People who build small robots, model vehicles and classroom kits need a small drive for wheels and winches. It must plug straight into a radio receiver or a controller board. They want a continuous-rotation micro hobby servo: the width of a pulse sets direction and speed, and the neutral pulse stops it.

It must fit the brackets, arms and wheels they already own. It works indoors, in dry or damp air, with some coarse dust and no splashes. Children will stall it by hand. A club workshop must be able to set neutral again with hand tools.

We are a plastics moulder with a hand-assembly line. Our tools for parts this small open in one direction, without side slides, and nobody can shim or align parts at the bench.

| Item | Target or limit |
|---|---|
| Volume | 500,000 a year |
| Factory cost | 1.20 USD at most |
| Supply | 4.8 to 6 V |
| Unloaded speed at 4.8 V | 82 rpm, both ways |
| Stall torque at 4.8 V | 127.7 mN m |
| Steady torque | 43 mN m |
| Stall at 6 V | 10 s without damage |
| Load on the output | 1.3 kg standing on it, or pulling sideways at its tip (12.8 N) |
| Push when an arm is fitted | 50 N |
| Panel | window 23.2 × 12.7 mm; two M2 screws 27 mm apart; output axis 8.1 mm from the nearer screw |
| Overall length and height | 36 and 34 mm at most, without the lead |
| Arm | 4.8 mm spline, 21 teeth, 3 mm high; 2 mm tapping screw |
| Command | pulse every 20 ms; stands still at 1.5 ms, warm or cold |
| Lead | 250 mm, for three 0.64 mm square pins 2.54 mm apart, supply in the middle |
| Mass without the lead's wires | 10 g at most |

**Design reasoning**

## What the window leaves for a motor

The body has to pass a 23.2 × 12.7 mm window, so I make it 22.7 × 12.2 mm, with 0.25 mm of room all round. Walls of 1.05 mm leave 10.1 mm inside. A bought brushed motor, 10 mm across, 8 mm over its flats and 12 mm long, just fits upright with its flats toward the ends. It gives 21,400 rpm and 0.75 mN m at 4.8 V.

- Speed: 21,400 / 82 = 261, so the reduction must be about 260:1.
- Torque: 0.75 × 259.4 × 0.9⁴ = 127.6 mN m, at 90 % a stage.
- Worst case: a stall at 6 V, about 160 mN m at the output.

The output's place is given, near one end. The motor takes the other end.

## Folding 259:1 onto two axes

| Choice | Option | Result |
|---|---|---|
| Gear train | four stages, five axes in a row | 5.6 + 3 × 6 = 23.6 mm between first and last axis; longer than the body |
| | two stages on two axes 6 mm apart | 16:1 each; 7 and 113 teeth give module 12/120 = 0.10, too fine for this load |
| | **four stages, alternating between two axes** | modules 0.19 to 0.4; fits |
| Case | two halves split lengthwise | every gear axis lies in the joint, so its place depends on two mouldings |
| | **three pieces stacked along the axes** | one moulding places the feet of all three axes |
| Output gear | brass | about 0.33 cm³, so 2.8 g against 0.5 g; 9 g becomes 11.3 g |
| | **acetal** | light and cheap; less margin in a stall |
| Output axle | separate steel pin, trimmer elsewhere | one more part and one more place to find |
| | **the trimmer's own shaft** | one bought part does both jobs |

Three stages are no answer: with alternating gears, the third ends on the middle axis, not on the output.

## Teeth that grow with the load

Torque rises at each stage, so module and face rise with it. Tooth force is the pinion's torque over its base radius, in a stall at 6 V.

| Stage | Teeth | Module | Wheel face, mm | Pinion torque, mN m | Tooth force, N |
|---|---|---|---|---|---|
| Motor to gear A | 9:50 | 0.19 | 0.8 | 0.94 | 1.2 |
| A to B | 9:39 | 0.25 | 1.1 | 4.7 | 4.4 |
| B to C | 7:24 | 0.375 | 2.1 | 18.3 | 15 |
| C to output | 7:22 | 0.4 | 4.7 | 56.6 | 43 |

To find room for these faces I sink the gear deck 0.8 mm below the upper seam and raise a 4 mm tower over the output. Overlapping wheels stay 0.2 mm apart at the worst end float.

The first two gears are nylon, which fills their fine teeth. Nylon grows in room air, so gear A's wheel is moulded 0.03 mm under its radius. The three loaded gears are acetal, which keeps its strength in damp air. I estimate root stresses of 43 MPa in nylon that yields at 45, and 61 MPa in acetal that yields at 65. Both are still to be tested. Damp air weakens nylon further, which uses up those 2 MPa: the nylon gears must become acetal, if trial shots fill their teeth, or get wider faces.

## One steel shaft for two gears and the neutral

Neutral must be adjustable, so the board reads a potentiometer. It sits under the output, and its 1.3 mm stainless shaft rises through the deck as the axle of gear B and the output gear. This serves the cost aim: it saves a second pressed pin. The two gears would drag the shaft round, so locking varnish holds it to its body.

I estimate 330 MPa in the shaft in a stall at 6 V with the 12.8 N side pull. Hard-drawn, it yields at about 600 MPa.

The 50 N push goes from the output gear's blind bore into the shaft's tip, so none of it crosses gear B. A shoulder passes it to the potentiometer's body, which hangs from the deck on two clips. Each barb bears on 0.35 × 3 mm: 25 / 1.05 = 24 MPa. The deck is 1.5 mm thick there.

Gears A and C run on a hardened 1.2 mm pin, pressed into the deck and held at the top by a socket in the cover. If that socket took the whole 43 N of the last mesh, it would see 43 / (1.2 × 0.9) = 40 MPa. Gear B's mesh and the deck share the load, and I expect about 23 MPa.

## Standing still, and keeping the lead in

The board times the pulse and drives the motor through a bridge rated at 1.8 A, against 0.65 A stalled. It leaves the motor off within 45 µs of neutral, which covers 3 % of clock drift at 1.5 ms.

The board is 9.8 × 9.5 × 0.8 mm and lies at 15° between four ledges above and four rests below. The lead's 1.1 mm wires leave through a notch 0.85 mm high, whose rounded edges squeeze them by about a quarter. No cable crosses a moving joint.

## Pieces for tools without slides

| Piece | Material | Process |
|---|---|---|
| Top cover, middle case, bottom cover | clear blue ABS | injection moulded |
| Motor pinion, gear A | PA6 | injection moulded |
| Gears B and C, output gear | acetal | injection moulded |
| Control board | FR4 | etched, placed, reflowed |
| Gear pin, four 1 × 20 screws | steel | bought |
| Motor, potentiometer, lead with plug | various | bought |

At 500,000 a year moulding pays for every plastic piece. Every hole and pocket lies along the opening direction, or is open at a parting line like the lead's notch. The case walls have at least 0.5° of draft. Each compound gear has its wheel, pinion and core pin in one mould half, so that they run true.

## Bench order, and setting neutral again

1. Press the pin into the middle case.
2. Push in the motor, its pinion already fitted, from below. Its nose centres it and four ribs crush to grip it.
3. Snap in the potentiometer.
4. Wire the board outside the case, send 1.5 ms pulses, turn the shaft's slotted head to the middle of the standstill band and varnish it.
5. Lay in the board and lead, and fit the bottom cover.
6. Drop on gears A, B, C and the output gear, greased.
7. Fit the top cover and drive four screws from below.

To reset neutral, take off the bottom cover, lift the board on its slack wires, turn the shaft as in step 4 and add fresh varnish. The same screws hold the top cover, so it must be held on meanwhile.

## Against the brief

| Target | Verdict |
|---|---|
| Volume | not shown; all plastic pieces are moulded, but cavities and bench places are to be worked out |
| Cost | not costed; the shared shaft, plastic gears and slide-free tools serve it, but parts and bench time must be summed before release |
| Supply | met, 4.8 to 6 V |
| Speed | likely missed, to be tested; 21,400 / 259.4 = 82.5 rpm leaves 0.6 % for gear friction, so the motor must be faster |
| Stall torque | missed on paper, to be tested; 127.6 mN m leaves nothing for poorer gear efficiency or the volts lost in bridge and lead, so the motor must be stronger too |
| Steady torque | to be tested for heat; 43 mN m is a third of stall, at about 55 rpm |
| 10 s stall at 6 V | to be tested; 3.9 W into 3.4 g of motor is about 24 K, more in the winding, and the teeth have only about 5 % in hand |
| Children stalling it by hand | missed; nothing ends a stall that outlasts 10 s |
| 1.3 kg on the output | to be tested; shaft estimated at 330 of 600 MPa |
| 50 N push | to be tested; 24 MPa under the barbs, and 25 / 1.8 + 25 × 0.525 / 0.18 = 87 MPa in the clips' arms |
| Panel | met: 22.7 × 12.2 mm body, holes 27 mm apart, axis at 8.1 mm; threading the lead through the window first is to be tested |
| Length and height | met, 32.4 and 30.3 mm |
| Arm | met: 4.8 mm, 21 teeth, 3 mm high, 1.6 mm hole for the screw |
| Standstill | to be tested; 45 µs covers 3 % drift if neutral is set mid-band |
| Lead | met: 250 mm, 0.64 mm contacts at 2.54 mm, red supply wire in the middle |
| Mass | to be weighed; 5.2 g bought and about 4 g of plastic and bare board leave 0.8 g for components, solder and grease |
| Damp air, coarse dust | missed in a damp 6 V stall until the nylon gears change; dust at the lead's notch is to be tested |
| Resetting neutral | met, with a small driver and varnish |

These weak spots stay open. There is no clutch, so repeated hard stalls will wear out the gears: the board must also hold a 6 V stall to the torque of one at 4.8 V, a fifth less, and a trial must show how many the teeth then last. Nothing senses a stall either, and the heat of a long one I do not accept: at 24 K in 10 s, a minute could add up to 144 K, less what the case sheds, which softens ABS and can burn a child. Before release the control board must switch the motor off once a stall has lasted 10 s and keep it off until it has cooled, which is still to be designed, tested and costed. The trip current has to lie between the steady load's, 0.52 / 3 = 0.17 A plus what the motor draws idling, and the 0.52 A of a stall at 4.8 V. A 0.1 ohm resistor could sense it, but beside the motor's 9.2 ohm it takes 1 % of a stall torque that has nothing to spare. The time to cool needs a trial, and pulling the plug must not cut it short. The control board in the model still lacks this cut-off. The meshes need their axes within 0.03 mm, so the middle case's mould must be corrected after its first shots. The seams stop coarse dust only.

design.py (build123d, millimetres) builds the pieces and their assembly, and ends with product, the parts list, where each made piece names the folder of its shop programs. Its other words: bodies: what moves as one, the first standing still; joins: how the copies of a body hold; joints: a tree, each at 0 in the pose drawn; couples: gears, screws, belts and cables; cables: drawn only; order: each copy with the way it comes from, and how far; show: about six seconds of the product at work; yearly: how many are made in a year; spec: the ratings, loads, sizes and flows of such a product; drives: what moves each axis; tools: tool points with their payload.

FILE: design.py
"""Micro hobby servo, 9 g class, continuous rotation: 4.8 to 6 V, 82 rpm, 127.7 mN m.

z runs up the output shaft, y along the case toward the output end, x across it.
"""

from collections import namedtuple
from math import acos, cos, pi, radians, sin, tan

from build123d import *


# Case
WIDTH, LENGTH, CORNER = 12.2, 22.7, 1.0
BOTTOM_H, MIDDLE_H, COVER_H = 5.4, 11.0, 6.9
WALL, ROOF = 1.05, 1.1  # thick enough to fill where the wheels and the motor cut into them
WELL, MOTOR_DECK = 0.8, 1.05  # the deck is sunk under the upper seam, which makes room for wide teeth
OUTPUT_DECK = 1.5  # the deck under the output takes the push that fits an arm
DRAFT, BOTTOM_DRAFT, LIP_DRAFT = 0.5, 1.0, 8
EDGE = 0.3  # radius of the outer edges
COVE, LEAD_IN = 0.25, 0.15  # radius of the inner corners and chamfer of the bores
LIP_W, LIP_H, LIP_FROM, LIP_TO = 0.6, 0.3, -3.6, 7.1  # round the deck, open beside the wheels
TONGUE_W, TONGUE_H, TONGUE_END = 0.42, 0.45, 3.1  # on the bottom cover, short of the corners
TONGUE_FROM = -0.5  # the side tongues begin past the motor's cheeks
NOTCH_W, NOTCH_H = 4.5, 0.85  # two round-edged jaws, a whole wall thick, squeeze the lead by a quarter
DECK_Z = BOTTOM_H + MIDDLE_H
FLOOR_Z = DECK_Z - WELL
SEAT_Z = FLOOR_Z - MOTOR_DECK  # of the motor

# Fits
# The gear moulds' core pins are lapped to size after the first shots, and hold their bores within 0.015.
RUN_PLAY, JOURNAL_PLAY = 0.05, 0.12  # on the diameter: a gear on its steel axle, the output in its collar
AXIS_FIT = 0.03  # the pilots that place a gear axis: motor nose, pin socket, potentiometer shaft
SLIP = 0.06  # other pilots that stand still, and bear a light press
PRESS = 0.02  # all that the plastics bear on the plain part of the gear pin and of the motor's shaft
KNURL_RISE, KNURL_L, KNURL_END, KNURL_TEETH = 0.08, 1.6, 0.25, 10  # the straight knurl that holds both, on the diameter
CRUSH, RIB_W, RIB_L = 0.1, 0.5, 8.0  # sharp ribs that give way to the motor
ROOM = 0.1

# Ears: the mounting face of the 9 g servo class, two M2 screws 27 apart
EAR_SPAN, EAR_W, EAR_T, EAR_CORNER = 32.4, 11.8, 2.2, 0.6
EAR_PITCH, EAR_HOLE, EAR_SLOT = 27.0, 2.2, 1.2

# Tower and the marks on the top cover
TOWER_H = 4.0
TOWER_R, LOBE_R = 5.88, 2.95
TOWER_ROOM_R, LOBE_ROOM_R = 4.99, 2.1
COLLAR_D, SOCKET_BOSS_D = 6.5, 2.4
COLLAR_H = 0.4  # collar and socket boss, under the tower's roof
SOCKET_DEPTH, SOCKET_LEAD_IN = 1.15, 0.1  # the pin bears on 0.9 of it, with 23 MPa in a stall at 6 V
PANEL_W, PANEL_FROM, PANEL_TO = 9.9, -10.4, -4.0
MARK_D, MARK_DEPTH, MARK_X, MARK_Y = 2.2, 0.08, 3.4, -7.0
DIMPLE_D, DIMPLE_DEPTH, DIMPLE_Y, PIP_D = 1.8, 0.25, -5.4, 0.7
TOWER_Z = DECK_Z + COVER_H + TOWER_H
COLLAR_Z = TOWER_Z - ROOF - COLLAR_H

# Case screws, from below into the top cover
SCREW_X, SCREW_Y, SCREW_D, SCREW_L = 4.65, 9.9, 1.0, 20.0
SCREW_THREAD, SCREW_PITCH, SCREW_FREE, SCREW_PILOT, PILOT_DEPTH = 6.0, 0.35, 1.15, 0.8, 5.8
HEAD_D, HEAD_H, HEAD_SEAT_Z, HEAD_POCKET = 1.6, 0.6, 0.7, 1.8
CROSS_L, CROSS_W, CROSS_DEPTH = 0.95, 0.25, 0.4
POST_R, LONG_POST_R = 1.3, 1.55  # round the screws, in the covers and in the middle case

# Axes
OUTPUT_Y, GEAR_CENTRES, MOTOR_CENTRES = 5.4, 6.0, 5.6
PIN_Y = OUTPUT_Y - GEAR_CENTRES
MOTOR_Y = PIN_Y - MOTOR_CENTRES

# Gear stages, 259.4 : 1 in all: teeth, pressure angle, the pinion's shift in modules, and tip diameters
# Contact ratios in room air 1.4, 1.34, 1.21 and 1.21; play and a stall's bending open the centres by 0.06 to 0.1, which leaves 1 or more.
# Stalled at 6 V the roots bear, with their notch and rim, 43 MPa in nylon (yield 45) and 61 in acetal (65); at 4.8 V a fifth less.
# Like its kind it has no clutch, so a stall is for moments only.
Stage = namedtuple("Stage", "module pinion wheel angle shift pinion_d wheel_d centres")
STAGE_1 = Stage(0.19, 9, 50, 20, 0.45, 2.22, 9.72, MOTOR_CENTRES)
STAGE_2 = Stage(0.25, 9, 39, 20, 0.35, 2.9, 10.04, GEAR_CENTRES)
STAGE_3 = Stage(0.375, 7, 24, 20, 0.65, 3.68, 9.78, GEAR_CENTRES)
STAGE_4 = Stage(0.4, 7, 22, 20, 0.55, 3.9, 9.66, GEAR_CENTRES)
BACKLASH, ROOT_ROOM = 0.03, 0.06  # on exact centres; the running play adds to both
SWELL = 0.03  # gear A's nylon wheel is moulded so far under its radius, and grows to size in room air
DRY_STAGE_1 = STAGE_1._replace(centres=MOTOR_CENTRES - SWELL, wheel_d=STAGE_1.wheel_d - 2 * SWELL)
A_SWEEP_R, B_SWEEP_R, C_SWEEP_R = (stage.wheel_d / 2 + 1.5 * ROOM for stage in (STAGE_1, STAGE_2, STAGE_3))

# Gear stack
# Gear C stands on gear A. The output stands on the tip of its axle, so that no thrust passes through gear B.
# Wheels that overlap stay 0.2 apart at the worst end float, and rock by 0.1 at most.
A_FACE, B_FACE, C_FACE = 0.8, 1.1, 2.1
WHEEL_GAP, END_FLOAT, B_FLOAT = 0.2, 0.15, 0.1
A_Z = FLOOR_Z + WHEEL_GAP
B_Z = A_Z + A_FACE + END_FLOAT + WHEEL_GAP
C_Z = B_Z + B_FACE + B_FLOAT + END_FLOAT + WHEEL_GAP
OUTPUT_Z = C_Z + C_FACE + END_FLOAT + WHEEL_GAP
OUTPUT_FACE = COLLAR_Z - END_FLOAT - OUTPUT_Z
A_H, B_H, C_H = C_Z - A_Z, OUTPUT_Z - B_FLOAT - B_Z, COLLAR_Z - END_FLOAT - C_Z
PINION_Z, PINION_H, PINION_HUB_D, PINION_HUB_H = 15.15, 2.0, 2.4, 0.5
DISH_FROM, DISH_TO, DISH_SLOPE, C_WEB = 2.1, 3.5, 0.25, 1.2  # the recess that keeps gear C's web even
CORES, CORE_R, CORE_D, OUTPUT_WEB = 5, 2.3, 1.4, 1.3  # the output wheel is cored between spokes
GATE_R, GATE_PIT_D, GATE_PIT_DEPTH = 3.0, 1.2, 0.3  # under each wheel: the gate's stub stays below the face
PIN_D, PIN_L, PIN_CHAMFER, PIN_FLOAT = 1.2, 15.0, 0.05, 0.1
PIN_Z = COLLAR_Z + SOCKET_DEPTH - PIN_FLOAT - PIN_L
PIN_BOSS_D, AXLE_BOSS_D = 3.0, 3.6

# Output: the micro servo spline, 4.8 mm with 21 teeth, for an arm with a 2 mm tapping screw
SPLINE_D, SPLINE_H = 4.8, 3.0
SPLINE_TEETH, SPLINE_ROOT, SPLINE_LAND = 21, 4.4, 0.2
JOURNAL_BORE = 5.0
ARM_PILOT, ARM_PILOT_DEPTH = 1.6, 4.0
THRUST_WEB = 0.9  # under the pilot hole; it rests on the axle's tip
TIP_Z = TOWER_Z + SPLINE_H
THRUST_Z = TIP_Z - ARM_PILOT_DEPTH - THRUST_WEB

# Motor, bought
MOTOR_D, MOTOR_FLATS, CAN_L, CAP_L = 10.0, 8.0, 11.2, 0.8
CAN_NOTCH_W, CAN_NOTCH_T, CAN_NOTCH_H = 2.2, 0.5, 1.0  # in the flats
SIDE_NOTCH_W = 1.2  # in the round sides
DENT_W, DENT_H, DENT_DEPTH, DENT_DROP, DENT_ANGLE = 1.3, 0.4, 0.25, 0.9, 24  # they stop the magnets
CAN_EDGE, NOSE_D, NOSE_H, TAIL_D, TAIL_H = 0.4, 4.0, 0.5, 3.4, 0.7
MOTOR_SHAFT_D, MOTOR_SHAFT_L, MOTOR_TAG_X = 0.8, 2.7, 3.4
TAG_W, TAG_T, TAG_L, TAG_EYE = 1.1, 0.2, 1.1, 0.6  # solder tags
CHEEK_X, CHEEK_L, CHEEK_T = 2.6, 1.4, 0.9  # the middle case's cheeks behind the motor
RIB_ANGLES = (-15, 15, 165, 195)  # of the ribs round the can
CAP_Z = SEAT_Z - CAN_L - CAP_L

# Potentiometer, bought
POT_D, POT_H = 9.4, 3.8
# Its steel shaft is the axle of gear B and the output: 250 MPa in a stall at 6 V, 330 with the payload's pull; it yields at 600.
AXLE_D, AXLE_CHAMFER = 1.3, 0.1
SHOULDER_D, SHOULDER_H = 3.0, 0.6  # on the shaft; it hands the output's thrust to the body
RIVET_D, RIVET_H, TRIM_SLOT, GLUE_WELL_D = 2.4, 0.6, 0.4, 3.2  # the shaft's slotted head, in a well underneath
CLIP_X, CLIP_T, CLIP_W, CLIP_ROOT, CLIP_SLIT = 3.8, 0.6, 3.0, 0.8, 0.2  # two arms that snap over the deck
BARB, BARB_H, CLIP_PLAY = 0.4, 0.9, 0.05
CLIP_ROOM = 0.15  # behind a sprung clip in its window, and past its barb
CLIP_WINDOW = CLIP_T + BARB + CLIP_ROOM
POT_TAG_PITCH, POT_TAG_Y = 1.7, -2.4
CRADLE_W, CRADLE_H = 6.0, 3.6  # under the deck
POT_Z = FLOOR_Z - OUTPUT_DECK - CLIP_ROOM

# Control board, tilted up toward the output end
BOARD_W, BOARD_L, BOARD_T, BOARD_CORNER = 9.8, 9.5, 0.8, 1.0
BOARD_Y, BOARD_Z, BOARD_TILT = 3.75, 6.65, 15
LEDGE_W, REST_W, LEDGE_L, REST_PITCH = 0.85, 1.15, 1.4, 6.0  # ledges over the board's edges, rests under them
WIRE_ROW, LEAD_ROW, LEAD_HOLE_PITCH = -3.7, 3.6, 1.7
WIRE_HOLE, LEAD_HOLE = 0.6, 0.8
WIRE_HOLES = [(k * POT_TAG_PITCH, WIRE_ROW) for k in range(-2, 3)]  # motor, three for the potentiometer, motor
LEAD_HOLES = [(k * LEAD_HOLE_PITCH, LEAD_ROW) for k in (-1, 0, 1)]  # signal, supply, ground
BOARD_PLANE = Plane(Location((0, BOARD_Y, BOARD_Z), (BOARD_TILT, 0, 0)))

# Lead and its plug: JR pattern, for three 0.64 mm square pins at 2.54 mm
LEAD_D, WIRE_D = 1.1, 0.55
LOOP_Y, LOOP_Z, LOOP_R = 0.1, 3.3, 1.7  # the inner wires' slack under the board
LEAD_RUN = [  # middle of the ribbon, its way, and its roll about that way
    ((0, (LENGTH - WALL) / 2, BOTTOM_H - NOTCH_H / 2), (0, 1, 0), 0),
    ((0.6, 18, 4.0), (0.05, 1, 0.05), 0),
    ((0.8, 29, 5.7), (0, 1, 0.17), 0),
    ((0.8, 42, 7.7), (0.05, 1, 0.12), 20),
    ((13, 54, 6.2), (1, 0, -0.15), 70),
]
COIL_X, COIL_Y, COIL_R, COIL_STEP, COIL_QUARTERS = 15.0, 46.0, 12.5, 1.4, 10
PLUG_Y, PLUG_W, PLUG_L, PLUG_T, PLUG_PITCH, PLUG_KEY = 55.0, 7.9, 14.0, 2.7, 2.54, 0.6
PLUG_FRONT, PLUG_MOUTH, LATCH_Y, LATCH_W, LATCH_L = 1.0, 1.0, 8.5, 1.2, 2.5
CONTACT_W, CONTACT_L, CONTACT_PIN, CONTACT_DEPTH = 1.6, 10.0, 0.64, 6.0

ON_BASE = (Align.CENTER, Align.CENTER, Align.MIN)
HANGING = (Align.CENTER, Align.CENTER, Align.MAX)
FORWARD = (Align.CENTER, Align.MIN, Align.CENTER)
SCREW_PLACES = [(sx * SCREW_X, sy * SCREW_Y) for sx in (-1, 1) for sy in (-1, 1)]


def lean(height, draft=DRAFT):
    """How far a drafted wall moves over its height."""
    return height * tan(radians(draft))


def polar(radius, angle):
    return radius * cos(angle), radius * sin(angle)


def involute(angle):
    return tan(angle) - angle


def toothed(stage, teeth, shift, tip, root):
    """Outline of an involute gear whose flanks run smoothly into full round roots; one tooth is centred on +x."""
    pressure = radians(stage.angle)
    base = stage.module * teeth / 2 * cos(pressure)
    thickness = pi / 2 + 2 * shift * tan(pressure) - BACKLASH / stage.module / 2

    def half(radius):
        return thickness / teeth + involute(pressure) - involute(acos(base / radius))

    def bottom(radius):
        """Of the round that touches both flanks of a gap at this radius."""
        across = pi / teeth - half(radius)
        slope = acos(base / radius) + across
        return radius * (cos(across) - sin(across) * (1 - sin(slope)) / cos(slope))

    foot = base
    while bottom(foot) < root:
        foot += stage.module / 200
    radii = [foot + (tip - foot) * (k / 5) ** 1.5 for k in range(6)]
    with BuildSketch(mode=Mode.PRIVATE) as outline:
        with BuildLine():
            for k in range(teeth):
                middle, gap, following = (2 * pi * (k + part) / teeth for part in (0, 0.5, 1))
                for side in (-1, 1):
                    Spline([polar(r, middle + side * half(r)) for r in radii])
                ThreePointArc(polar(tip, middle - half(tip)), polar(tip, middle), polar(tip, middle + half(tip)))
                ThreePointArc(polar(foot, middle + half(foot)), polar(root, gap), polar(foot, following - half(foot)))
        make_face()
    return outline.sketch


def pinion_outline(stage):
    return toothed(stage, stage.pinion, stage.shift, stage.pinion_d / 2, stage.centres - stage.wheel_d / 2 - ROOT_ROOM)


def wheel_outline(stage):
    """The wheel takes the shift that the centres leave for it."""
    teeth, pressure = stage.pinion + stage.wheel, radians(stage.angle)
    working = acos(stage.module * teeth / 2 * cos(pressure) / stage.centres)
    shift = (involute(working) - involute(pressure)) * teeth / (2 * tan(pressure)) - stage.shift
    return toothed(stage, stage.wheel, shift, stage.wheel_d / 2, stage.centres - stage.pinion_d / 2 - ROOT_ROOM)


def meshing(stage, wheel_angle, toward):
    """The angle at which a pinion meshes with its wheel; toward is the way from the wheel to the pinion."""
    return (toward + 180 + (stage.wheel * (toward - wheel_angle) - 180) / stage.pinion) % 360


def room_outline(post=POST_R, inset=0.0, cove=0.0):
    """The inside of the case between its four screw posts."""
    with BuildSketch(mode=Mode.PRIVATE) as room:
        Rectangle(WIDTH - 2 * (WALL + inset), LENGTH - 2 * (WALL + inset))
        with Locations(*SCREW_PLACES):
            Circle(post + inset, mode=Mode.SUBTRACT)
        if cove:
            fillet(room.vertices(), cove)
    return room.sketch


def motor_outline(play=0.0, y=0.0):
    with BuildSketch(mode=Mode.PRIVATE) as can:
        with Locations((0, y)):
            Circle(MOTOR_D / 2 + play)
            Rectangle(2 * MOTOR_D, MOTOR_FLATS + 2 * play, mode=Mode.INTERSECT)
    return can.sketch


def groove_outline(height):
    """Beside the motor the screws run in open grooves, which leave no thin web."""
    with BuildSketch(mode=Mode.PRIVATE) as grooves:
        for x in (-SCREW_X, SCREW_X):
            SlotCenterPoint((x / 2, (MOTOR_Y - SCREW_Y) / 2), (x, -SCREW_Y), SCREW_FREE + 2 * lean(height) + SLIP / 2)
    return grooves.sketch


def tongue_outline(play=0.0):
    """The outside of the step at the lower seam: along both sides and the motor's end, clear of posts, cheeks and lead."""
    inset, on_edge = WALL - TONGUE_W - play, (Align.CENTER, Align.MIN)
    with BuildSketch(mode=Mode.PRIVATE) as step:
        with Locations((0, TONGUE_FROM - play)):
            Rectangle(WIDTH - 2 * inset, LENGTH / 2 - TONGUE_END - TONGUE_FROM + 2 * play, align=on_edge)
        with Locations((0, inset - LENGTH / 2)):
            Rectangle(WIDTH - 2 * (TONGUE_END - play), TONGUE_END, align=on_edge)
    return step.sketch


def knurl_outline(diameter):
    crests_and_roots = (diameter + KNURL_RISE, diameter - KNURL_RISE) * KNURL_TEETH
    with BuildSketch(mode=Mode.PRIVATE) as knurl:
        Polygon(*[polar(d / 2, k * pi / KNURL_TEETH) for k, d in enumerate(crests_and_roots)], align=None)
    return knurl.sketch


def lead_in(diameter, at, up=True, size=LEAD_IN):
    """The cone that chamfers the mouth of a hole; up: the mouth opens upward."""
    plane = Plane(origin=at, z_dir=(0, 0, -1 if up else 1))
    return Solid.make_cone(diameter / 2 + size, diameter / 2 - size, 2 * size, plane)


def gate_pit():
    """The dimple under a wheel in which its gate tears off."""
    floor = GATE_PIT_D / 2 - lean(GATE_PIT_DEPTH, LIP_DRAFT)
    return Solid.make_cone(GATE_PIT_D / 2, floor, GATE_PIT_DEPTH, Plane(origin=(GATE_R, 0, 0)))


def drafted(outline, z_from, z_to, angle=DRAFT):
    """An outline in the XY plane, extruded from one height to another with its sides leaning in."""
    root = Plane(origin=(0, 0, z_from), z_dir=(0, 0, z_to - z_from))
    prisms = [Solid.extrude(face.moved(Pos(Z=z_from)), (0, 0, z_to - z_from)) for face in outline.faces()]
    return [prism.draft([f for f in prism.faces() if abs(f.normal_at().Z) < 0.5], root, angle) for prism in prisms]


def hollow(z_from, z_to, angle=DRAFT):
    """The room inside a cover: drafted from its open side, with round corners."""
    room = drafted(room_outline(cove=1.5 * COVE), z_from, z_to, angle)[0]
    return room.fillet(COVE, room.edges().group_by(Axis.Z)[0 if z_to < z_from else -1])


def ledge_outline(width, *places):
    """Ribs that stand out from both side walls and hold the board by its edges."""
    with BuildSketch(mode=Mode.PRIVATE) as ledges:
        with Locations([(0, y) for y in places]), GridLocations(WIDTH - 2 * WALL - width + EDGE, 0, 2, 1):
            Rectangle(width + EDGE, LEDGE_L)
    return ledges.sketch


def lead_notch(reach):
    """The opening under the lower seam that holds the lead, from inside the end wall outward."""
    with BuildPart(mode=Mode.PRIVATE) as notch:
        with BuildSketch(Plane.XZ.offset(1.5 * WALL - LENGTH / 2)):
            with Locations((0, BOTTOM_H - NOTCH_H)):
                Trapezoid(NOTCH_W, 2 * LEAD_D, 90 + LIP_DRAFT, align=(Align.CENTER, Align.MIN))
        extrude(amount=-reach)
    return notch.part


def jaw_corners(z, side):
    """What rounds both edges of the end wall where it bears on the lead; side 1: the wall stands above z, -1: below."""
    with BuildPart(mode=Mode.PRIVATE) as corners:
        with BuildSketch(Plane.YZ):
            with Locations(((LENGTH - WALL) / 2, z)):
                Rectangle(2 * WALL, 2 * EDGE)
            with Locations(((LENGTH - WALL) / 2, z + side * WALL / 2)):
                RectangleRounded(WALL + SLIP, WALL, EDGE, mode=Mode.SUBTRACT)
        extrude(amount=NOTCH_W / 2 - ROOM, both=True)
    return corners.part


def make_bottom_cover():
    with BuildPart() as cover:
        with BuildSketch(mode=Mode.PRIVATE) as rim:
            RectangleRounded(WIDTH, LENGTH, CORNER)
        add(drafted(rim.sketch, BOTTOM_H, 0, BOTTOM_DRAFT))
        fillet(cover.edges().group_by(Axis.Z)[0], EDGE)
        add(hollow(BOTTOM_H, WALL, BOTTOM_DRAFT), mode=Mode.SUBTRACT)
        add(drafted(motor_outline(1.5 * ROOM, MOTOR_Y), BOTTOM_H, CAP_Z - EDGE), mode=Mode.SUBTRACT)
        add(drafted(groove_outline(BOTTOM_H), BOTTOM_H, CAP_Z - EDGE), mode=Mode.SUBTRACT)
        with BuildSketch(mode=Mode.PRIVATE) as tongues:  # they enter the middle case, and keep clear of the motor
            add(tongue_outline())
            Rectangle(WIDTH - 2 * WALL, LENGTH - 2 * WALL, mode=Mode.SUBTRACT)
            with Locations((0, MOTOR_Y)):
                Rectangle(MOTOR_FLATS, MOTOR_FLATS + 3 * ROOM, mode=Mode.SUBTRACT)
        add(drafted(tongues.sketch, BOTTOM_H, BOTTOM_H + TONGUE_H, LIP_DRAFT))
        with BuildSketch(Plane.XY.offset(WALL)):  # stop under the motor's tail
            with Locations((0, MOTOR_Y)):
                Circle(TAIL_D / 2)
                Circle(TAIL_D / 2 - WALL, mode=Mode.SUBTRACT)
        extrude(amount=CAP_Z - TAIL_H - WALL - 2 * ROOM)
        with BuildPart():  # four rests keep the board under the middle case's ledges, so that it cannot rock
            add(drafted(ledge_outline(REST_W, BOARD_Y - REST_PITCH / 2, BOARD_Y + REST_PITCH / 2), WALL, 2 * BOARD_Z))
            split(bisect_by=BOARD_PLANE.offset(-ROOM), keep=Keep.BOTTOM)
            with Locations((0, BOARD_Y, BOTTOM_H + TONGUE_H)), GridLocations(WIDTH - WALL - ROOM, 0, 2, 1):
                Box(WALL + ROOM, BOARD_L, BOARD_Z, align=ON_BASE, mode=Mode.SUBTRACT)
        add(lead_notch(2 * WALL), mode=Mode.SUBTRACT)
        add(jaw_corners(BOTTOM_H - NOTCH_H, -1), mode=Mode.SUBTRACT)
        with Locations(*SCREW_PLACES):
            Cylinder(HEAD_POCKET / 2, HEAD_SEAT_Z, align=ON_BASE, mode=Mode.SUBTRACT)
            Cone(SCREW_FREE / 2, SCREW_FREE / 2 + lean(BOTTOM_H), BOTTOM_H, align=ON_BASE, mode=Mode.SUBTRACT)
    return cover.part


def make_middle_case():
    """Open below; its top is the deck that carries the gears."""
    floor, depth, pot_depth = (z - BOTTOM_H for z in (FLOOR_Z, SEAT_Z, FLOOR_Z - OUTPUT_DECK))
    motor_play = lean(depth) + SLIP
    rib_reach = RIB_W * cos(pi / 4) - CRUSH  # from the middle of a rib to the face that it grips
    cheek_y = MOTOR_Y + MOTOR_FLATS / 2 + motor_play + CHEEK_T
    board_top = Plane(Pos(Z=-BOTTOM_H) * BOARD_PLANE.location).offset(BOARD_T + ROOM)
    with BuildPart() as case:
        with BuildSketch():
            RectangleRounded(WIDTH, LENGTH, CORNER)
        extrude(amount=MIDDLE_H, taper=DRAFT)
        with BuildSketch(mode=Mode.PRIVATE) as room:
            add(room_outline(LONG_POST_R))
            with Locations((0, cheek_y)), GridLocations(WIDTH, 0, 2, 1):  # cheeks: they hold the motor and stop the board
                Rectangle(WIDTH - 2 * CHEEK_X, CHEEK_L, align=(Align.CENTER, Align.MAX), mode=Mode.SUBTRACT)
            add(motor_outline(motor_play, MOTOR_Y))
            with Locations((0, MOTOR_Y)):  # relief at the can's two outer corners
                Rectangle(2 * (SCREW_X - POST_R), MOTOR_FLATS / 2 + motor_play, align=(Align.CENTER, Align.MAX))
            add(groove_outline(MIDDLE_H))
        add(drafted(room.sketch, 0, depth), mode=Mode.SUBTRACT)
        extrude(tongue_outline(SLIP), amount=TONGUE_H + 1.5 * ROOM, mode=Mode.SUBTRACT)
        add(jaw_corners(0, 1), mode=Mode.SUBTRACT)
        with BuildSketch(mode=Mode.PRIVATE) as well:  # the sunk deck, inside the lips
            add(room_outline(inset=SLIP + LIP_W))
            with Locations((0, (LIP_FROM + LIP_TO) / 2)):
                Rectangle(WIDTH - 2 * WALL, LIP_TO - LIP_FROM)
        add(drafted(well.sketch, MIDDLE_H, floor), mode=Mode.SUBTRACT)
        with BuildSketch(mode=Mode.PRIVATE) as ribs:  # they grip the motor's can and hold it square
            for angle in RIB_ANGLES:
                with Locations(Pos(Y=MOTOR_Y) * Rot(Z=angle) * Pos(X=MOTOR_D / 2 + rib_reach)):
                    Rectangle(RIB_W, RIB_W, rotation=45)
        add(drafted(ribs.sketch, depth, depth - RIB_L))
        with Locations((0, PIN_Y, pot_depth)):  # the thicker deck under the output
            Box(WIDTH - WALL, (LENGTH - WALL) / 2 - PIN_Y, OUTPUT_DECK - MOTOR_DECK, align=(Align.CENTER, Align.MIN, Align.MIN))
        with BuildSketch(mode=Mode.PRIVATE) as cradle:  # round the potentiometer, with the boss of the gear pin
            with Locations((0, OUTPUT_Y)):
                Circle(POT_D / 2 + ROOM + ROOF)
            with Locations((0, PIN_Y)):
                Rectangle(CRADLE_W, POT_D, mode=Mode.INTERSECT)
                Circle(PIN_BOSS_D / 2)
            with Locations((0, OUTPUT_Y)):
                Circle(POT_D / 2 + ROOM, mode=Mode.SUBTRACT)
        add(drafted(cradle.sketch, depth, depth - CRADLE_H))
        with BuildPart():  # the board lies under the sloping ends of these ledges
            add(drafted(ledge_outline(LEDGE_W, cheek_y + LEDGE_L / 5, SCREW_Y - LONG_POST_R - ROOM), depth, 0))
            split(bisect_by=board_top, keep=Keep.TOP)
        with BuildSketch(mode=Mode.PRIVATE) as lips:  # they locate the top cover
            add(room_outline(inset=SLIP, cove=1.5 * COVE))
            add(room_outline(inset=SLIP + LIP_W), mode=Mode.SUBTRACT)
            with Locations((0, (LIP_FROM + LIP_TO) / 2)):
                Rectangle(WIDTH, LIP_TO - LIP_FROM, mode=Mode.SUBTRACT)
        add(drafted(lips.sketch, MIDDLE_H, MIDDLE_H + LIP_H, LIP_DRAFT))
        with BuildSketch(Plane.XY.offset(floor)):  # gear B rests on this boss, which clears gear A
            with Locations((0, OUTPUT_Y)):
                Circle(AXLE_BOSS_D / 2)
            with Locations((0, PIN_Y)):
                Circle(A_SWEEP_R, mode=Mode.SUBTRACT)
        extrude(amount=B_Z - FLOOR_Z)
        with Locations((0, PIN_Y, floor)):  # gear A rests on this one
            Cylinder(PIN_BOSS_D / 2, A_Z - FLOOR_Z, align=ON_BASE)
        with Locations((0, PIN_Y, PIN_Z - BOTTOM_H)):
            Cylinder((PIN_D - PRESS) / 2, PIN_L, align=ON_BASE, mode=Mode.SUBTRACT)
        with Locations((0, MOTOR_Y, depth)):  # the motor's nose centres it
            Cylinder((NOSE_D + AXIS_FIT) / 2, MOTOR_DECK, align=ON_BASE, mode=Mode.SUBTRACT)
        with Locations((0, OUTPUT_Y, pot_depth)):
            Cylinder((AXLE_D + AXIS_FIT) / 2, MIDDLE_H, align=ON_BASE, mode=Mode.SUBTRACT)
        with BuildSketch(Plane.XY.offset(pot_depth)):  # windows for the potentiometer's clips, with room to spring out
            with Locations((0, OUTPUT_Y)), GridLocations(2 * (CLIP_X - CLIP_PLAY) + CLIP_WINDOW, 0, 2, 1):
                Rectangle(CLIP_WINDOW, CLIP_W + 2 * ROOM)
        extrude(amount=OUTPUT_DECK, mode=Mode.SUBTRACT)
        with Locations(*SCREW_PLACES):
            Cone(SCREW_FREE / 2 + lean(MIDDLE_H), SCREW_FREE / 2, MIDDLE_H, align=ON_BASE, mode=Mode.SUBTRACT)
        add(lead_in(PIN_D - PRESS, (0, PIN_Y, A_Z - BOTTOM_H)), mode=Mode.SUBTRACT)
        add(lead_in(AXLE_D + AXIS_FIT, (0, OUTPUT_Y, pot_depth), up=False), mode=Mode.SUBTRACT)
    return case.part


def make_top_cover():
    top, ceiling, collar_z = Plane.XY.offset(COVER_H), COVER_H - ROOF, COLLAR_Z - DECK_Z
    with BuildPart() as cover:
        with BuildSketch():
            RectangleRounded(WIDTH, LENGTH, CORNER)
        extrude(amount=COVER_H, taper=DRAFT)
        fillet(cover.edges().group_by(Axis.Z)[-1], EDGE)
        with BuildPart() as ears:
            with BuildSketch(mode=Mode.PRIVATE) as plate:
                RectangleRounded(EAR_W, EAR_SPAN, EAR_CORNER)
                with GridLocations(0, EAR_SPAN, 1, 2):
                    Rectangle(EAR_SLOT, EAR_SPAN - EAR_PITCH, mode=Mode.SUBTRACT)
                fillet([v for v in plate.vertices() if abs(v.X) < EAR_SLOT and abs(v.Y) > EAR_SPAN / 2 - EDGE], EAR_CORNER)
            add(drafted(plate.sketch, 0, EAR_T))
            fillet([e for e in ears.edges().group_by(Axis.Z)[-1] if abs(e.center().X) > EDGE], EDGE)
            with GridLocations(0, EAR_PITCH, 1, 2):
                Cylinder(EAR_HOLE / 2, EAR_T, align=ON_BASE, mode=Mode.SUBTRACT)
        for y, radius in ((OUTPUT_Y, TOWER_R), (PIN_Y, LOBE_R)):
            with BuildPart() as tower:
                with Locations((0, y, ceiling)):
                    Cone(radius, radius - lean(TOWER_H + ROOF), TOWER_H + ROOF, align=ON_BASE)
                fillet(tower.edges().sort_by(Axis.Z)[-1], EDGE)
        add(hollow(0, ceiling), mode=Mode.SUBTRACT)
        for y, radius in ((OUTPUT_Y, B_SWEEP_R), (PIN_Y, C_SWEEP_R + ROOM)):  # the walls are relieved beside the wheels
            with Locations((0, y)):
                Cone(radius, radius - lean(ceiling), ceiling, align=ON_BASE, mode=Mode.SUBTRACT)
        for y, radius in ((OUTPUT_Y, TOWER_ROOM_R), (PIN_Y, LOBE_ROOM_R)):
            with BuildPart(mode=Mode.SUBTRACT) as room:
                with Locations((0, y, ceiling)):
                    Cone(radius, radius - lean(TOWER_H), TOWER_H, align=ON_BASE)
                fillet(room.edges().sort_by(Axis.Z)[-1], COVE)
        with Locations((0, PANEL_TO, ceiling)):  # the roof steps down under the panel
            Box(WIDTH - WALL, LENGTH / 2 + PANEL_TO - WALL / 2, 2 * MARK_DEPTH, align=(Align.CENTER, Align.MAX, Align.MAX))
        with Locations((0, OUTPUT_Y, collar_z)):  # the output's bearing
            Cylinder(COLLAR_D / 2, COLLAR_H, align=ON_BASE)
            Cylinder(JOURNAL_BORE / 2, TOWER_H, align=ON_BASE, mode=Mode.SUBTRACT)
        with BuildSketch(Plane.XY.offset(collar_z)):  # socket for the top of the gear pin, clear of the output wheel
            with Locations((0, PIN_Y)):
                Circle(SOCKET_BOSS_D / 2)
            with Locations((0, OUTPUT_Y)):
                Circle(STAGE_4.wheel_d / 2 + ROOM, mode=Mode.SUBTRACT)
        extrude(amount=COLLAR_H)
        with Locations((0, PIN_Y, collar_z)):
            Cylinder((PIN_D + AXIS_FIT) / 2, SOCKET_DEPTH, align=ON_BASE, mode=Mode.SUBTRACT)
        with Locations(*SCREW_PLACES):
            Cylinder(SCREW_PILOT / 2, PILOT_DEPTH, align=ON_BASE, mode=Mode.SUBTRACT)
        add(lead_in(JOURNAL_BORE, (0, OUTPUT_Y, collar_z), up=False), mode=Mode.SUBTRACT)
        add(lead_in(PIN_D + AXIS_FIT, (0, PIN_Y, collar_z), up=False, size=SOCKET_LEAD_IN), mode=Mode.SUBTRACT)
        add([lead_in(SCREW_PILOT, (x, y, 0), up=False) for x, y in SCREW_PLACES], mode=Mode.SUBTRACT)
        with BuildSketch(top):  # shallow panel over the motor
            with Locations((0, (PANEL_FROM + PANEL_TO) / 2)):
                Rectangle(PANEL_W, PANEL_TO - PANEL_FROM)
            with Locations(*SCREW_PLACES):
                Circle(POST_R, mode=Mode.SUBTRACT)
        extrude(amount=-MARK_DEPTH, mode=Mode.SUBTRACT)
        with Locations((0, MARK_Y, COVER_H)), GridLocations(2 * MARK_X, 0, 2, 1):  # round marks on the panel and the ears
            Cylinder(MARK_D / 2, 2 * MARK_DEPTH, align=HANGING, mode=Mode.SUBTRACT)
        with Locations((0, 0, EAR_T)), GridLocations(2 * MARK_X, EAR_PITCH, 2, 2):
            Cylinder(MARK_D / 2, MARK_DEPTH, align=HANGING, mode=Mode.SUBTRACT)
        with BuildSketch(top.offset(TOWER_H)):  # rings round the output and round the pin's end
            with Locations((0, OUTPUT_Y)):
                Circle(COLLAR_D / 2)
            with Locations((0, PIN_Y)):
                Circle(SOCKET_BOSS_D / 2)
                Circle(PIN_D / 2 + ROOM, mode=Mode.SUBTRACT)
        extrude(amount=-MARK_DEPTH, mode=Mode.SUBTRACT)
        with BuildSketch(top):  # dimple with its pip
            with Locations((0, DIMPLE_Y)):
                Circle(DIMPLE_D / 2)
                Circle(PIP_D / 2, mode=Mode.SUBTRACT)
        extrude(amount=-DIMPLE_DEPTH, mode=Mode.SUBTRACT)
    return cover.part


def make_motor_pinion():
    with BuildPart() as pinion:
        extrude(pinion_outline(STAGE_1), amount=PINION_H)
        Cylinder(PINION_HUB_D / 2, PINION_HUB_H, align=ON_BASE)
        Cylinder((MOTOR_SHAFT_D - PRESS) / 2, PINION_H, align=ON_BASE, mode=Mode.SUBTRACT)
        add(lead_in(MOTOR_SHAFT_D - PRESS, (0, 0, 0), up=False), mode=Mode.SUBTRACT)
    return pinion.part


def compound_gear(driven, driving, face, height, axle):
    """A wheel with a pinion above it, free on its axle."""
    with BuildPart(mode=Mode.PRIVATE) as gear:
        extrude(wheel_outline(driven), amount=face)
        extrude(pinion_outline(driving), amount=height)
        Cylinder((axle + RUN_PLAY) / 2, height, align=ON_BASE, mode=Mode.SUBTRACT)
        add(lead_in(axle + RUN_PLAY, (0, 0, 0), up=False), mode=Mode.SUBTRACT)
        add(gate_pit(), mode=Mode.SUBTRACT)
    return gear.part


def make_gear_a():
    return compound_gear(DRY_STAGE_1, STAGE_2, A_FACE, A_H, PIN_D)


def make_gear_b():
    return compound_gear(STAGE_2, STAGE_3, B_FACE, B_H, AXLE_D)


def make_gear_c():
    with BuildPart() as gear:
        add(compound_gear(STAGE_3, STAGE_4, C_FACE, C_H, PIN_D))
        with BuildSketch(Plane.XZ) as dish:
            Polygon((DISH_FROM, C_FACE), (DISH_FROM + DISH_SLOPE, C_WEB), (DISH_TO - DISH_SLOPE, C_WEB), (DISH_TO, C_FACE), align=None)
            fillet(dish.vertices().group_by(Axis.Y)[0], COVE)
        revolve(axis=Axis.Z, mode=Mode.SUBTRACT)
    return gear.part


def make_output_gear():
    """No stop nubs and a round, blind bore: it turns on and on, and leaves the potentiometer at neutral."""
    height, shoulder, cored = TIP_Z - OUTPUT_Z, TOWER_Z - OUTPUT_Z, OUTPUT_FACE - OUTPUT_WEB
    step, land = 2 * pi / SPLINE_TEETH, SPLINE_LAND / SPLINE_D
    tooth = (SPLINE_D, -land), (SPLINE_D, land), (SPLINE_ROOT, step / 2)
    with BuildPart() as gear:
        extrude(wheel_outline(STAGE_4), amount=OUTPUT_FACE)
        Cylinder((JOURNAL_BORE - JOURNAL_PLAY) / 2, shoulder, align=ON_BASE)
        with BuildPart():
            with BuildSketch(Plane.XY.offset(shoulder)):
                Polygon(*[polar(d / 2, k * step + angle) for k in range(SPLINE_TEETH) for d, angle in tooth], align=None)
            extrude(amount=SPLINE_H)
            with Locations((0, 0, height)):  # lead-in for the arm
                Cone(SPLINE_D / 2 - EDGE + SPLINE_H, SPLINE_D / 2 - EDGE, SPLINE_H, align=HANGING, mode=Mode.INTERSECT)
        with BuildPart(mode=Mode.SUBTRACT) as cores:
            with PolarLocations(CORE_R, CORES, 180 / CORES):
                Cone(CORE_D / 2, CORE_D / 2 - lean(cored, BOTTOM_DRAFT), cored, align=ON_BASE)
            fillet(cores.edges().group_by(Axis.Z)[-1], COVE)
        add(gate_pit(), mode=Mode.SUBTRACT)
        Cylinder((AXLE_D + RUN_PLAY) / 2, THRUST_Z - OUTPUT_Z, align=ON_BASE, mode=Mode.SUBTRACT)
        with Locations((0, 0, height)):
            Cylinder(ARM_PILOT / 2, ARM_PILOT_DEPTH, align=HANGING, mode=Mode.SUBTRACT)
        add(lead_in(AXLE_D + RUN_PLAY, (0, 0, 0), up=False), mode=Mode.SUBTRACT)
        add(lead_in(ARM_PILOT, (0, 0, height)), mode=Mode.SUBTRACT)
    return gear.part


def make_gear_pin():
    with BuildPart() as pin:
        Cylinder(PIN_D / 2, PIN_L, align=ON_BASE)
        chamfer(pin.edges().filter_by(GeomType.CIRCLE), PIN_CHAMFER)
        with BuildSketch(Plane.XY.offset(KNURL_END)):
            add(knurl_outline(PIN_D))
        extrude(amount=KNURL_L)
    return pin.part


def make_case_screw():
    with BuildPart() as screw:
        Cylinder(HEAD_D / 2, HEAD_H, align=ON_BASE)
        fillet(screw.edges().sort_by(Axis.Z)[-1], HEAD_H / 2)
        Cylinder(SCREW_D / 2, SCREW_L, align=HANGING)
        chamfer(screw.edges().sort_by(Axis.Z)[0], SCREW_D / 4)
        with BuildSketch(Plane.XY.offset(HEAD_H)):  # cross recess
            Rectangle(CROSS_L, CROSS_W)
            Rectangle(CROSS_W, CROSS_L)
        extrude(amount=-CROSS_DEPTH, mode=Mode.SUBTRACT)
    return screw.part


def solder_tag():
    """A pierced tag that hangs from z = 0."""
    with BuildPart(mode=Mode.PRIVATE) as tag:
        Box(TAG_W, TAG_T, TAG_L, align=HANGING)
        fillet(tag.edges().filter_by(Axis.Y).group_by(Axis.Z)[0], EDGE)
        with Locations(Location((0, 0, -TAG_EYE), (90, 0, 0))):
            Cylinder(WIRE_HOLE / 2, TAG_T, mode=Mode.SUBTRACT)
    return tag.part


def cap_keys():
    """The end cap's four keys, which fill notches in the can's rim."""
    with BuildSketch(mode=Mode.PRIVATE) as keys:
        with GridLocations(0, MOTOR_FLATS - CAN_NOTCH_T, 1, 2):
            Rectangle(CAN_NOTCH_W, CAN_NOTCH_T)
        with GridLocations(MOTOR_D, 0, 2, 1):
            Rectangle(2 * CAN_NOTCH_T, SIDE_NOTCH_W)
        Circle(MOTOR_D / 2, mode=Mode.INTERSECT)
    return keys.sketch


def make_motor_can():
    """The front face, which seats under the deck, lies on z = 0."""
    with BuildPart() as can:
        extrude(motor_outline(), amount=-CAN_L)
        fillet(can.edges().group_by(Axis.Z)[-1], CAN_EDGE)
        Cylinder(NOSE_D / 2, NOSE_H, align=ON_BASE)
        chamfer(can.edges().sort_by(Axis.Z)[-1], LEAD_IN)
        with BuildSketch(Plane.XY.offset(-CAN_L)):
            add(cap_keys())
        extrude(amount=CAN_NOTCH_H, mode=Mode.SUBTRACT)
        for angle in (-DENT_ANGLE, DENT_ANGLE):
            with Locations((0, 0, -DENT_DROP)), PolarLocations(MOTOR_D / 2, 2, angle):
                Box(2 * DENT_DEPTH, DENT_W, DENT_H, mode=Mode.SUBTRACT)
        with Locations((0, 0, -CAN_L)):
            Cylinder((MOTOR_SHAFT_D + SLIP) / 2, CAN_L + NOSE_H, align=ON_BASE, mode=Mode.SUBTRACT)
    return can.part


def make_motor_end_cap():
    tag = solder_tag()
    with BuildPart() as cap:
        extrude(motor_outline(), amount=CAP_L)
        chamfer(cap.edges().group_by(Axis.Z)[0], LEAD_IN)
        Cylinder(TAIL_D / 2, TAIL_H, align=HANGING)
        with BuildSketch(Plane.XY.offset(CAP_L)):
            add(cap_keys())
        extrude(amount=CAN_NOTCH_H)
        with GridLocations(2 * MOTOR_TAG_X, 0, 2, 1):
            add(tag)
    return cap.part


def make_motor_shaft():
    with BuildPart() as shaft:
        with Locations((0, 0, MOTOR_SHAFT_L)):
            Cylinder(MOTOR_SHAFT_D / 2, MOTOR_SHAFT_L + CAN_L - ROOM, align=HANGING)
        chamfer(shaft.edges().filter_by(GeomType.CIRCLE), MOTOR_SHAFT_D / 10)
        with BuildSketch(Plane.XY.offset(MOTOR_SHAFT_L - KNURL_END)):
            add(knurl_outline(MOTOR_SHAFT_D))
        extrude(amount=-KNURL_L)
    return shaft.part


def make_potentiometer_body():
    """The face under the deck lies on z = 0; it hangs on the barbs of its two clips."""
    tag = solder_tag()
    root, catch, back = CLIP_ROOT - POT_H, FLOOR_Z - POT_Z, CLIP_X + CLIP_T
    with BuildPart() as body:
        Cylinder(POT_D / 2, POT_H, align=HANGING)
        chamfer(body.edges().filter_by(GeomType.CIRCLE), LEAD_IN)
        with GridLocations(POT_D, 0, 2, 1):
            Box(POT_D - 2 * (CLIP_X - CLIP_SLIT), CLIP_W + 2 * CLIP_SLIT, -root, align=HANGING, mode=Mode.SUBTRACT)
        with BuildSketch(Plane.XZ):
            Polygon((CLIP_X, root), (back, root), (back, catch), (back - CLIP_T / 3, catch + BARB_H), (CLIP_X, catch + BARB_H),
                    (CLIP_X - BARB, catch + LEAD_IN), (CLIP_X - BARB, catch), (CLIP_X, catch), align=None)
            mirror(about=Plane.YZ)
        extrude(amount=CLIP_W / 2, both=True)
        Cylinder((AXLE_D + AXIS_FIT) / 2, POT_H, align=HANGING, mode=Mode.SUBTRACT)
        Cylinder(SHOULDER_D / 2 + ROOM, SHOULDER_H + ROOM, align=HANGING, mode=Mode.SUBTRACT)
        with Locations((0, 0, -POT_H)):
            Cylinder(GLUE_WELL_D / 2, RIVET_H, align=ON_BASE, mode=Mode.SUBTRACT)
        with Locations((0, POT_TAG_Y, -POT_H)), GridLocations(POT_TAG_PITCH, 0, 3, 1):
            add(tag)
    return body.part


def make_potentiometer_shaft():
    with BuildPart() as shaft:
        with Locations((0, 0, -POT_H)):
            Cylinder(AXLE_D / 2, POT_H + THRUST_Z - POT_Z, align=ON_BASE)
            chamfer(shaft.edges().sort_by(Axis.Z)[-1], AXLE_CHAMFER)
            Cylinder(RIVET_D / 2, RIVET_H, align=ON_BASE)
            Box(RIVET_D, TRIM_SLOT, TRIM_SLOT, align=ON_BASE, mode=Mode.SUBTRACT)  # a driver sets neutral here
        with Locations((0, 0, -ROOM)):
            Cylinder(SHOULDER_D / 2, SHOULDER_H, align=HANGING)
    return shaft.part


def make_control_board():
    with BuildPart() as board:
        with BuildSketch():
            RectangleRounded(BOARD_W, BOARD_L, BOARD_CORNER)
            with Locations(*WIRE_HOLES):
                Circle(WIRE_HOLE / 2, mode=Mode.SUBTRACT)
            with Locations(*LEAD_HOLES):
                Circle(LEAD_HOLE / 2, mode=Mode.SUBTRACT)
        extrude(amount=BOARD_T)
    return board.part


def make_plug_housing():
    """The wires enter at y = 0 and the pins at the far end; two bevelled edges key it."""
    with BuildPart() as housing:
        Box(PLUG_W, PLUG_L, PLUG_T, align=(Align.CENTER, Align.MIN, Align.MIN))
        chamfer(housing.edges().filter_by(Axis.Y).group_by(Axis.Z)[0], PLUG_KEY)
        with Locations((0, 0, PLUG_T / 2)), GridLocations(PLUG_PITCH, 0, 3, 1):
            Box(CONTACT_W, PLUG_L - PLUG_FRONT, CONTACT_W, align=FORWARD, mode=Mode.SUBTRACT)
            Box(PLUG_MOUTH, PLUG_L, PLUG_MOUTH, align=FORWARD, mode=Mode.SUBTRACT)
        with Locations((0, LATCH_Y, PLUG_T)), GridLocations(PLUG_PITCH, 0, 3, 1):  # latch windows
            Box(LATCH_W, LATCH_L, PLUG_T / 2, align=HANGING, mode=Mode.SUBTRACT)
    return housing.part


def make_plug_contact():
    with BuildPart() as contact:
        Box(CONTACT_W, CONTACT_L, CONTACT_W, align=FORWARD)
        with Locations((0, CONTACT_L - CONTACT_DEPTH, 0)):
            Box(CONTACT_PIN, CONTACT_DEPTH, CONTACT_PIN, align=FORWARD, mode=Mode.SUBTRACT)
    return contact.part

# Each gear is turned so that its pinion meshes with the wheel after it.
C_ANGLE = meshing(STAGE_4, 0, -90)
B_ANGLE = meshing(STAGE_3, C_ANGLE, 90)
A_ANGLE = meshing(STAGE_2, B_ANGLE, -90)
PINION_ANGLE = meshing(STAGE_1, A_ANGLE, -90)
MOTOR_TAGS = [(side * MOTOR_TAG_X, MOTOR_Y, CAP_Z) for side in (-1, 1)]
POT_TAGS = [(k * POT_TAG_PITCH, OUTPUT_Y + POT_TAG_Y, POT_Z - POT_H) for k in (-1, 0, 1)]
PLUG_PLACE = Location((0, PLUG_Y, 0))
CONTACT_PLACES = [PLUG_PLACE * Pos(k * PLUG_PITCH, PLUG_L - PLUG_FRONT - CONTACT_L, PLUG_T / 2) for k in (-1, 0, 1)]

if __name__ == "__main__":
    case_screw, plug_contact = make_case_screw(), make_plug_contact()
    assembly = Compound(children=[
        Location((0, 0, BOTTOM_H)) * make_middle_case(),  # Middle case-1
        Location((0, 0, 0)) * make_bottom_cover(),  # Bottom cover-1
        Location((0, 0, DECK_Z)) * make_top_cover(),  # Top cover-1
        *[Location((x, y, HEAD_SEAT_Z), (180, 0, 0)) * case_screw for x, y in SCREW_PLACES],  # Case screw
        Location((0, PIN_Y, PIN_Z)) * make_gear_pin(),  # Gear pin-1
        Location((0, MOTOR_Y, SEAT_Z)) * make_motor_can(),  # Motor can-1
        Location((0, MOTOR_Y, CAP_Z)) * make_motor_end_cap(),  # Motor end cap-1
        Location((0, MOTOR_Y, SEAT_Z)) * make_motor_shaft(),  # Motor shaft-1
        Location((0, MOTOR_Y, PINION_Z), (0, 0, PINION_ANGLE)) * make_motor_pinion(),  # Motor pinion-1
        Location((0, PIN_Y, A_Z), (0, 0, A_ANGLE)) * make_gear_a(),  # Gear A-1
        Location((0, OUTPUT_Y, B_Z), (0, 0, B_ANGLE)) * make_gear_b(),  # Gear B-1
        Location((0, PIN_Y, C_Z), (0, 0, C_ANGLE)) * make_gear_c(),  # Gear C-1
        Location((0, OUTPUT_Y, OUTPUT_Z)) * make_output_gear(),  # Output gear-1
        Location((0, OUTPUT_Y, POT_Z)) * make_potentiometer_body(),  # Potentiometer body-1
        Location((0, OUTPUT_Y, POT_Z)) * make_potentiometer_shaft(),  # Potentiometer shaft-1
        BOARD_PLANE.location * make_control_board(),  # Control board-1
        PLUG_PLACE * make_plug_housing(),  # Plug housing-1
        *[place * plug_contact for place in CONTACT_PLACES],  # Plug contact
    ])


def on_board(hole, height):
    """A point of the board's underside (height 0) or top, in the product's frame."""
    return list(BOARD_PLANE.from_local_coords((*hole, height)))


def wire(diameter, colour, points):
    return {"d": diameter, "finish": f"{colour} plastic", "through": [["case", list(at), list(way)] for at, way in points]}


def lead_wire(k, colour):
    """One of the lead's three wires, 250 long: from the board through the notch, then on edge in a coil to the plug."""

    def in_ribbon(middle, way, roll):
        side = Vector(way[1], -way[0], 0).normalized() * cos(radians(roll)) - Vector(0, 0, sin(radians(roll)))
        return Vector(middle) + side * k * LEAD_D, way

    points = [(on_board(LEAD_HOLES[k + 1], 0), -BOARD_PLANE.z_dir)]
    points += [in_ribbon(*station) for station in LEAD_RUN]
    for quarter in range(COIL_QUARTERS, -1, -1):
        angle, radius = pi + quarter * pi / 2, COIL_R - COIL_STEP * quarter / 4
        x, y = polar(radius, angle)
        points.append(in_ribbon((COIL_X + x, COIL_Y + y, 1.5 * LEAD_D), (sin(angle), -cos(angle), 0), 90))
    return wire(LEAD_D, colour, points + [(CONTACT_PLACES[k + 1].position, (0, 1, 0))])


def slack_to(hole):
    """The loop in which an inner wire comes up to its hole; it lets the board be lifted out of the case."""
    low, side = (hole[0], LOOP_Y, LOOP_Z - LOOP_R), (hole[0], LOOP_Y + LOOP_R, LOOP_Z)
    return [(low, (0, 1, 0)), (side, (0, 0, 1)), (on_board(hole, 0), (0, -1, 1))]


def motor_wire(tag, hole):
    return wire(WIRE_D, "white", [((tag[0], tag[1], tag[2] - TAG_EYE), (0, 1, 0)), *slack_to(hole)])


def potentiometer_wire(tag, hole):
    """It passes down between the motor and the board's low edge."""
    down = [((tag[0], LOOP_Y - LOOP_R, z), (0, 0, -1)) for z in (BOARD_Z, LOOP_Z)]
    return wire(WIRE_D, "red", [((tag[0], tag[1], tag[2] - TAG_EYE), (0, -1, 0)), *down, *slack_to(hole)])


CASE_BLUE = "#0c30d8 clear plastic"
MOTOR = "brushed DC micro motor 10 x 8 x 12, knurled shaft, 4.8 to 6 V, 21400 rpm and 0.75 mN m at 4.8 V, 0.65 A stalled at 6 V"
POTENTIOMETER = "carbon potentiometer 9.4 mm, 5k linear, snap-in, hard-drawn stainless steel shaft 1.3"
PLUG = "JR plug on a 250 mm lead, 3 contacts at 2.54 mm, 3 A"
STALL_TORQUE = 0.1277
UP, DOWN = [0, 0, 1], [0, 0, -1]

product = {
    "name": "Micro hobby servo, 9 g, continuous rotation",
    "yearly": 500000,
    "pieces": {
        "Top cover": {"folder": "top_cover", "material": "ABS", "finish": CASE_BLUE},
        "Middle case": {"folder": "middle_case", "material": "ABS", "finish": CASE_BLUE},
        "Bottom cover": {"folder": "bottom_cover", "material": "ABS", "finish": CASE_BLUE},
        # Nylon fills the fine, fast teeth; the loaded gears are acetal, which keeps its strength in damp air. All run greased.
        "Motor pinion": {"folder": "motor_pinion", "material": "PA6", "finish": "white plastic"},
        "Gear A": {"folder": "gear_a", "material": "PA6", "finish": "white plastic"},
        "Gear B": {"folder": "gear_b", "material": "acetal (POM)", "finish": "white plastic"},
        "Gear C": {"folder": "gear_c", "material": "acetal (POM)", "finish": "white plastic"},
        "Output gear": {"folder": "output_gear", "material": "acetal (POM)", "finish": "white plastic"},
        "Control board": {"folder": "control_board", "material": "FR4", "finish": "green plastic"},
        "Gear pin": {"bought": "hardened and ground pin 1.2 x 15, knurled at one end", "material": "steel", "finish": "steel"},
        "Case screw": {"bought": "cross-recess pan head tapping screw 1 x 20", "material": "steel", "finish": "nickel", "grams": 0.13,
                       "threads": [{"male": True, "d": SCREW_D, "pitch": -SCREW_PITCH,
                                    "from": [0, 0, SCREW_THREAD - SCREW_L], "to": [0, 0, -SCREW_L]}]},
        "Motor can": {"bought": MOTOR, "material": "steel", "finish": "zinc steel", "grams": 3.2},
        "Motor end cap": {"bought": MOTOR, "material": "PA6", "finish": "black plastic", "grams": 0.15},
        "Motor shaft": {"bought": MOTOR, "material": "steel", "finish": "steel"},
        "Potentiometer body": {"bought": POTENTIOMETER, "material": "PBT-GF30", "finish": "black plastic", "grams": 0.5},
        "Potentiometer shaft": {"bought": POTENTIOMETER, "material": "stainless steel 303", "finish": "steel", "grams": 0.17},
        "Plug housing": {"bought": PLUG, "material": "PA6", "finish": "black plastic", "grams": 0.25},
        "Plug contact": {"bought": PLUG, "material": "brass", "finish": "brass", "grams": 0.08},
    },
    "bodies": {
        "case": ["Middle case-1"],
        "rotor": ["Motor shaft-1", "Motor pinion-1"],
        "gear A": ["Gear A-1"],
        "gear B": ["Gear B-1"],
        "gear C": ["Gear C-1"],
        "output": ["Output gear-1"],
    },
    "joins": [
        ["Motor pinion-1", "Motor shaft-1", "press"],
        ["Gear pin-1", "Middle case-1", "press"],
        ["Motor can-1", "Middle case-1", "press"],  # between four ribs; its nose is a slip fit
        ["Potentiometer body-1", "Middle case-1", "snap"],
        # A drop of locking varnish in the well underneath, far from the gears, holds 25 mN m; they drag the shaft with 5 at most.
        # With the bottom cover off, a driver breaks it and sets neutral anew.
        ["Potentiometer shaft-1", "Potentiometer body-1", "glue"],
    ],
    "joints": [
        {"name": "output", "type": "hinge", "on": "case", "moves": "output", "at": [0, OUTPUT_Y, COLLAR_Z], "axis": UP},
        {"name": "gear C", "type": "hinge", "on": "case", "moves": "gear C", "at": [0, PIN_Y, C_Z + C_H / 2], "axis": UP},
        # Gear B and the output gear run free on the potentiometer's shaft, which is locked at neutral.
        {"name": "gear B", "type": "hinge", "on": "case", "moves": "gear B", "at": [0, OUTPUT_Y, B_Z + B_H / 2], "axis": UP},
        {"name": "gear A", "type": "hinge", "on": "case", "moves": "gear A", "at": [0, PIN_Y, A_Z + A_H / 2], "axis": UP},
        {"name": "rotor", "type": "hinge", "on": "case", "moves": "rotor", "at": [0, MOTOR_Y, SEAT_Z], "axis": UP},
    ],
    "couples": [
        {"follows": "gear C", "drive": "output", "ratio": -STAGE_4.wheel / STAGE_4.pinion, "between": ["Gear C-1", "Output gear-1"]},
        {"follows": "gear B", "drive": "gear C", "ratio": -STAGE_3.wheel / STAGE_3.pinion, "between": ["Gear B-1", "Gear C-1"]},
        {"follows": "gear A", "drive": "gear B", "ratio": -STAGE_2.wheel / STAGE_2.pinion, "between": ["Gear A-1", "Gear B-1"]},
        {"follows": "rotor", "drive": "gear A", "ratio": -STAGE_1.wheel / STAGE_1.pinion, "between": ["Motor pinion-1", "Gear A-1"]},
    ],
    # At 4.8 V the motor's 21400 rpm and 0.75 mN m, through 259.4 : 1 at 90 % a stage, give 82 rpm unloaded and 128 mN m stalled.
    # It carries a third of that for long, at 55 rpm; the peak is a stall at 6 V.
    "drives": [{"joint": "output", "by": ["Motor can-1", "Motor shaft-1"],
                "rated": round(STALL_TORQUE / 3, 3), "peak": 0.16, "speed": 492, "brake": False}],
    "tools": [{"on": "Output gear-1", "at": [0, OUTPUT_Y, TIP_Z], "payload_kg": 1.3}],
    # Rails: VIN, 4.8 to 6 V from the host through the plug and the red and brown wires (26 AWG, 2 A), 0.65 A at stall;
    #   3.3 V from the board's regulator U3, under 10 mA, for the controller U1, the bridge's logic and the potentiometer.
    # Motor: H-bridge U2 on VIN (1.8 A; its current and heat limits guard only itself), two white wires (30 AWG, 0.85 A).
    #   Like its kind it neither senses nor reports a stall, and is rated for stalls of 10 seconds (2.4 K a second at 6 V).
    # Potentiometer: analogue input of U1, three red wires. Command pulse: orange wire, through R1 to U1.
    # There is no brake, fan or stop button: the host sends 1.5 ms pulses or cuts VIN.
    #   U1 stands still within 45 microseconds of neutral, which covers a drift of 3 % in its clock.
    "cables": [
        lead_wire(-1, "orange"), lead_wire(0, "red"), lead_wire(1, "brown"),
        *[motor_wire(tag, hole) for tag, hole in zip(MOTOR_TAGS, WIRE_HOLES[::4])],
        *[potentiometer_wire(tag, hole) for tag, hole in zip(POT_TAGS, WIRE_HOLES[1:4])],
    ],
    "order": [
        {"put": ["Middle case-1"]},
        {"put": ["Gear pin-1"], "from": UP, "travel": 15},
        {"group": "motor", "steps": [
            {"put": ["Motor can-1", "Motor end cap-1", "Motor shaft-1"]},
            {"put": ["Motor pinion-1"], "from": UP, "travel": 5},
        ]},
        {"put": ["@motor"], "from": DOWN, "travel": 20},
        {"put": ["Potentiometer body-1", "Potentiometer shaft-1"], "from": DOWN, "travel": 25},
        # The board is wired outside the case and powered; neutral is set and locked from below, and the board is laid in.
        {"put": ["Control board-1"], "from": DOWN, "travel": 12},
        {"put": ["Plug housing-1", "Plug contact-1", "Plug contact-2", "Plug contact-3"], "from": UP, "travel": 10},
        {"put": ["Bottom cover-1"], "from": DOWN, "travel": 12},
        # The gears go on greased.
        {"put": ["Gear A-1"], "from": UP, "travel": 15},
        {"put": ["Gear B-1"], "from": UP, "travel": 15},
        {"put": ["Gear C-1"], "from": UP, "travel": 15},
        {"put": ["Output gear-1"], "from": UP, "travel": 15},
        {"put": ["Top cover-1"], "from": UP, "travel": 20},
        {"put": [f"Case screw-{k}" for k in range(1, 5)], "from": DOWN, "travel": 25},
    ],
    "show": [
        {"move": {"output": 60}, "seconds": 2.0},
        {"move": {"output": 780}, "seconds": 1.5, "steady": True},
        {"move": {"output": 0}, "seconds": 2.5},
    ],
    "spec": {
        "grams": 9, "volts": 6, "watts": 3.9, "size": [WIDTH, None, TIP_Z],  # the watts are those of a stall
        "mates": [["Top cover-1", "holes 27"]],
        "loads": [
            {"joint": "output", "newton_metres": STALL_TORQUE},
            {"on": "Output gear-1", "newtons": 12.8, "way": [1, 0, 0], "at": [0, OUTPUT_Y, TIP_Z]},  # the payload's pull
            {"on": "Output gear-1", "newtons": 50, "way": DOWN, "at": [0, OUTPUT_Y, TIP_Z]},  # a thumb fits the arm
        ],
    },
}
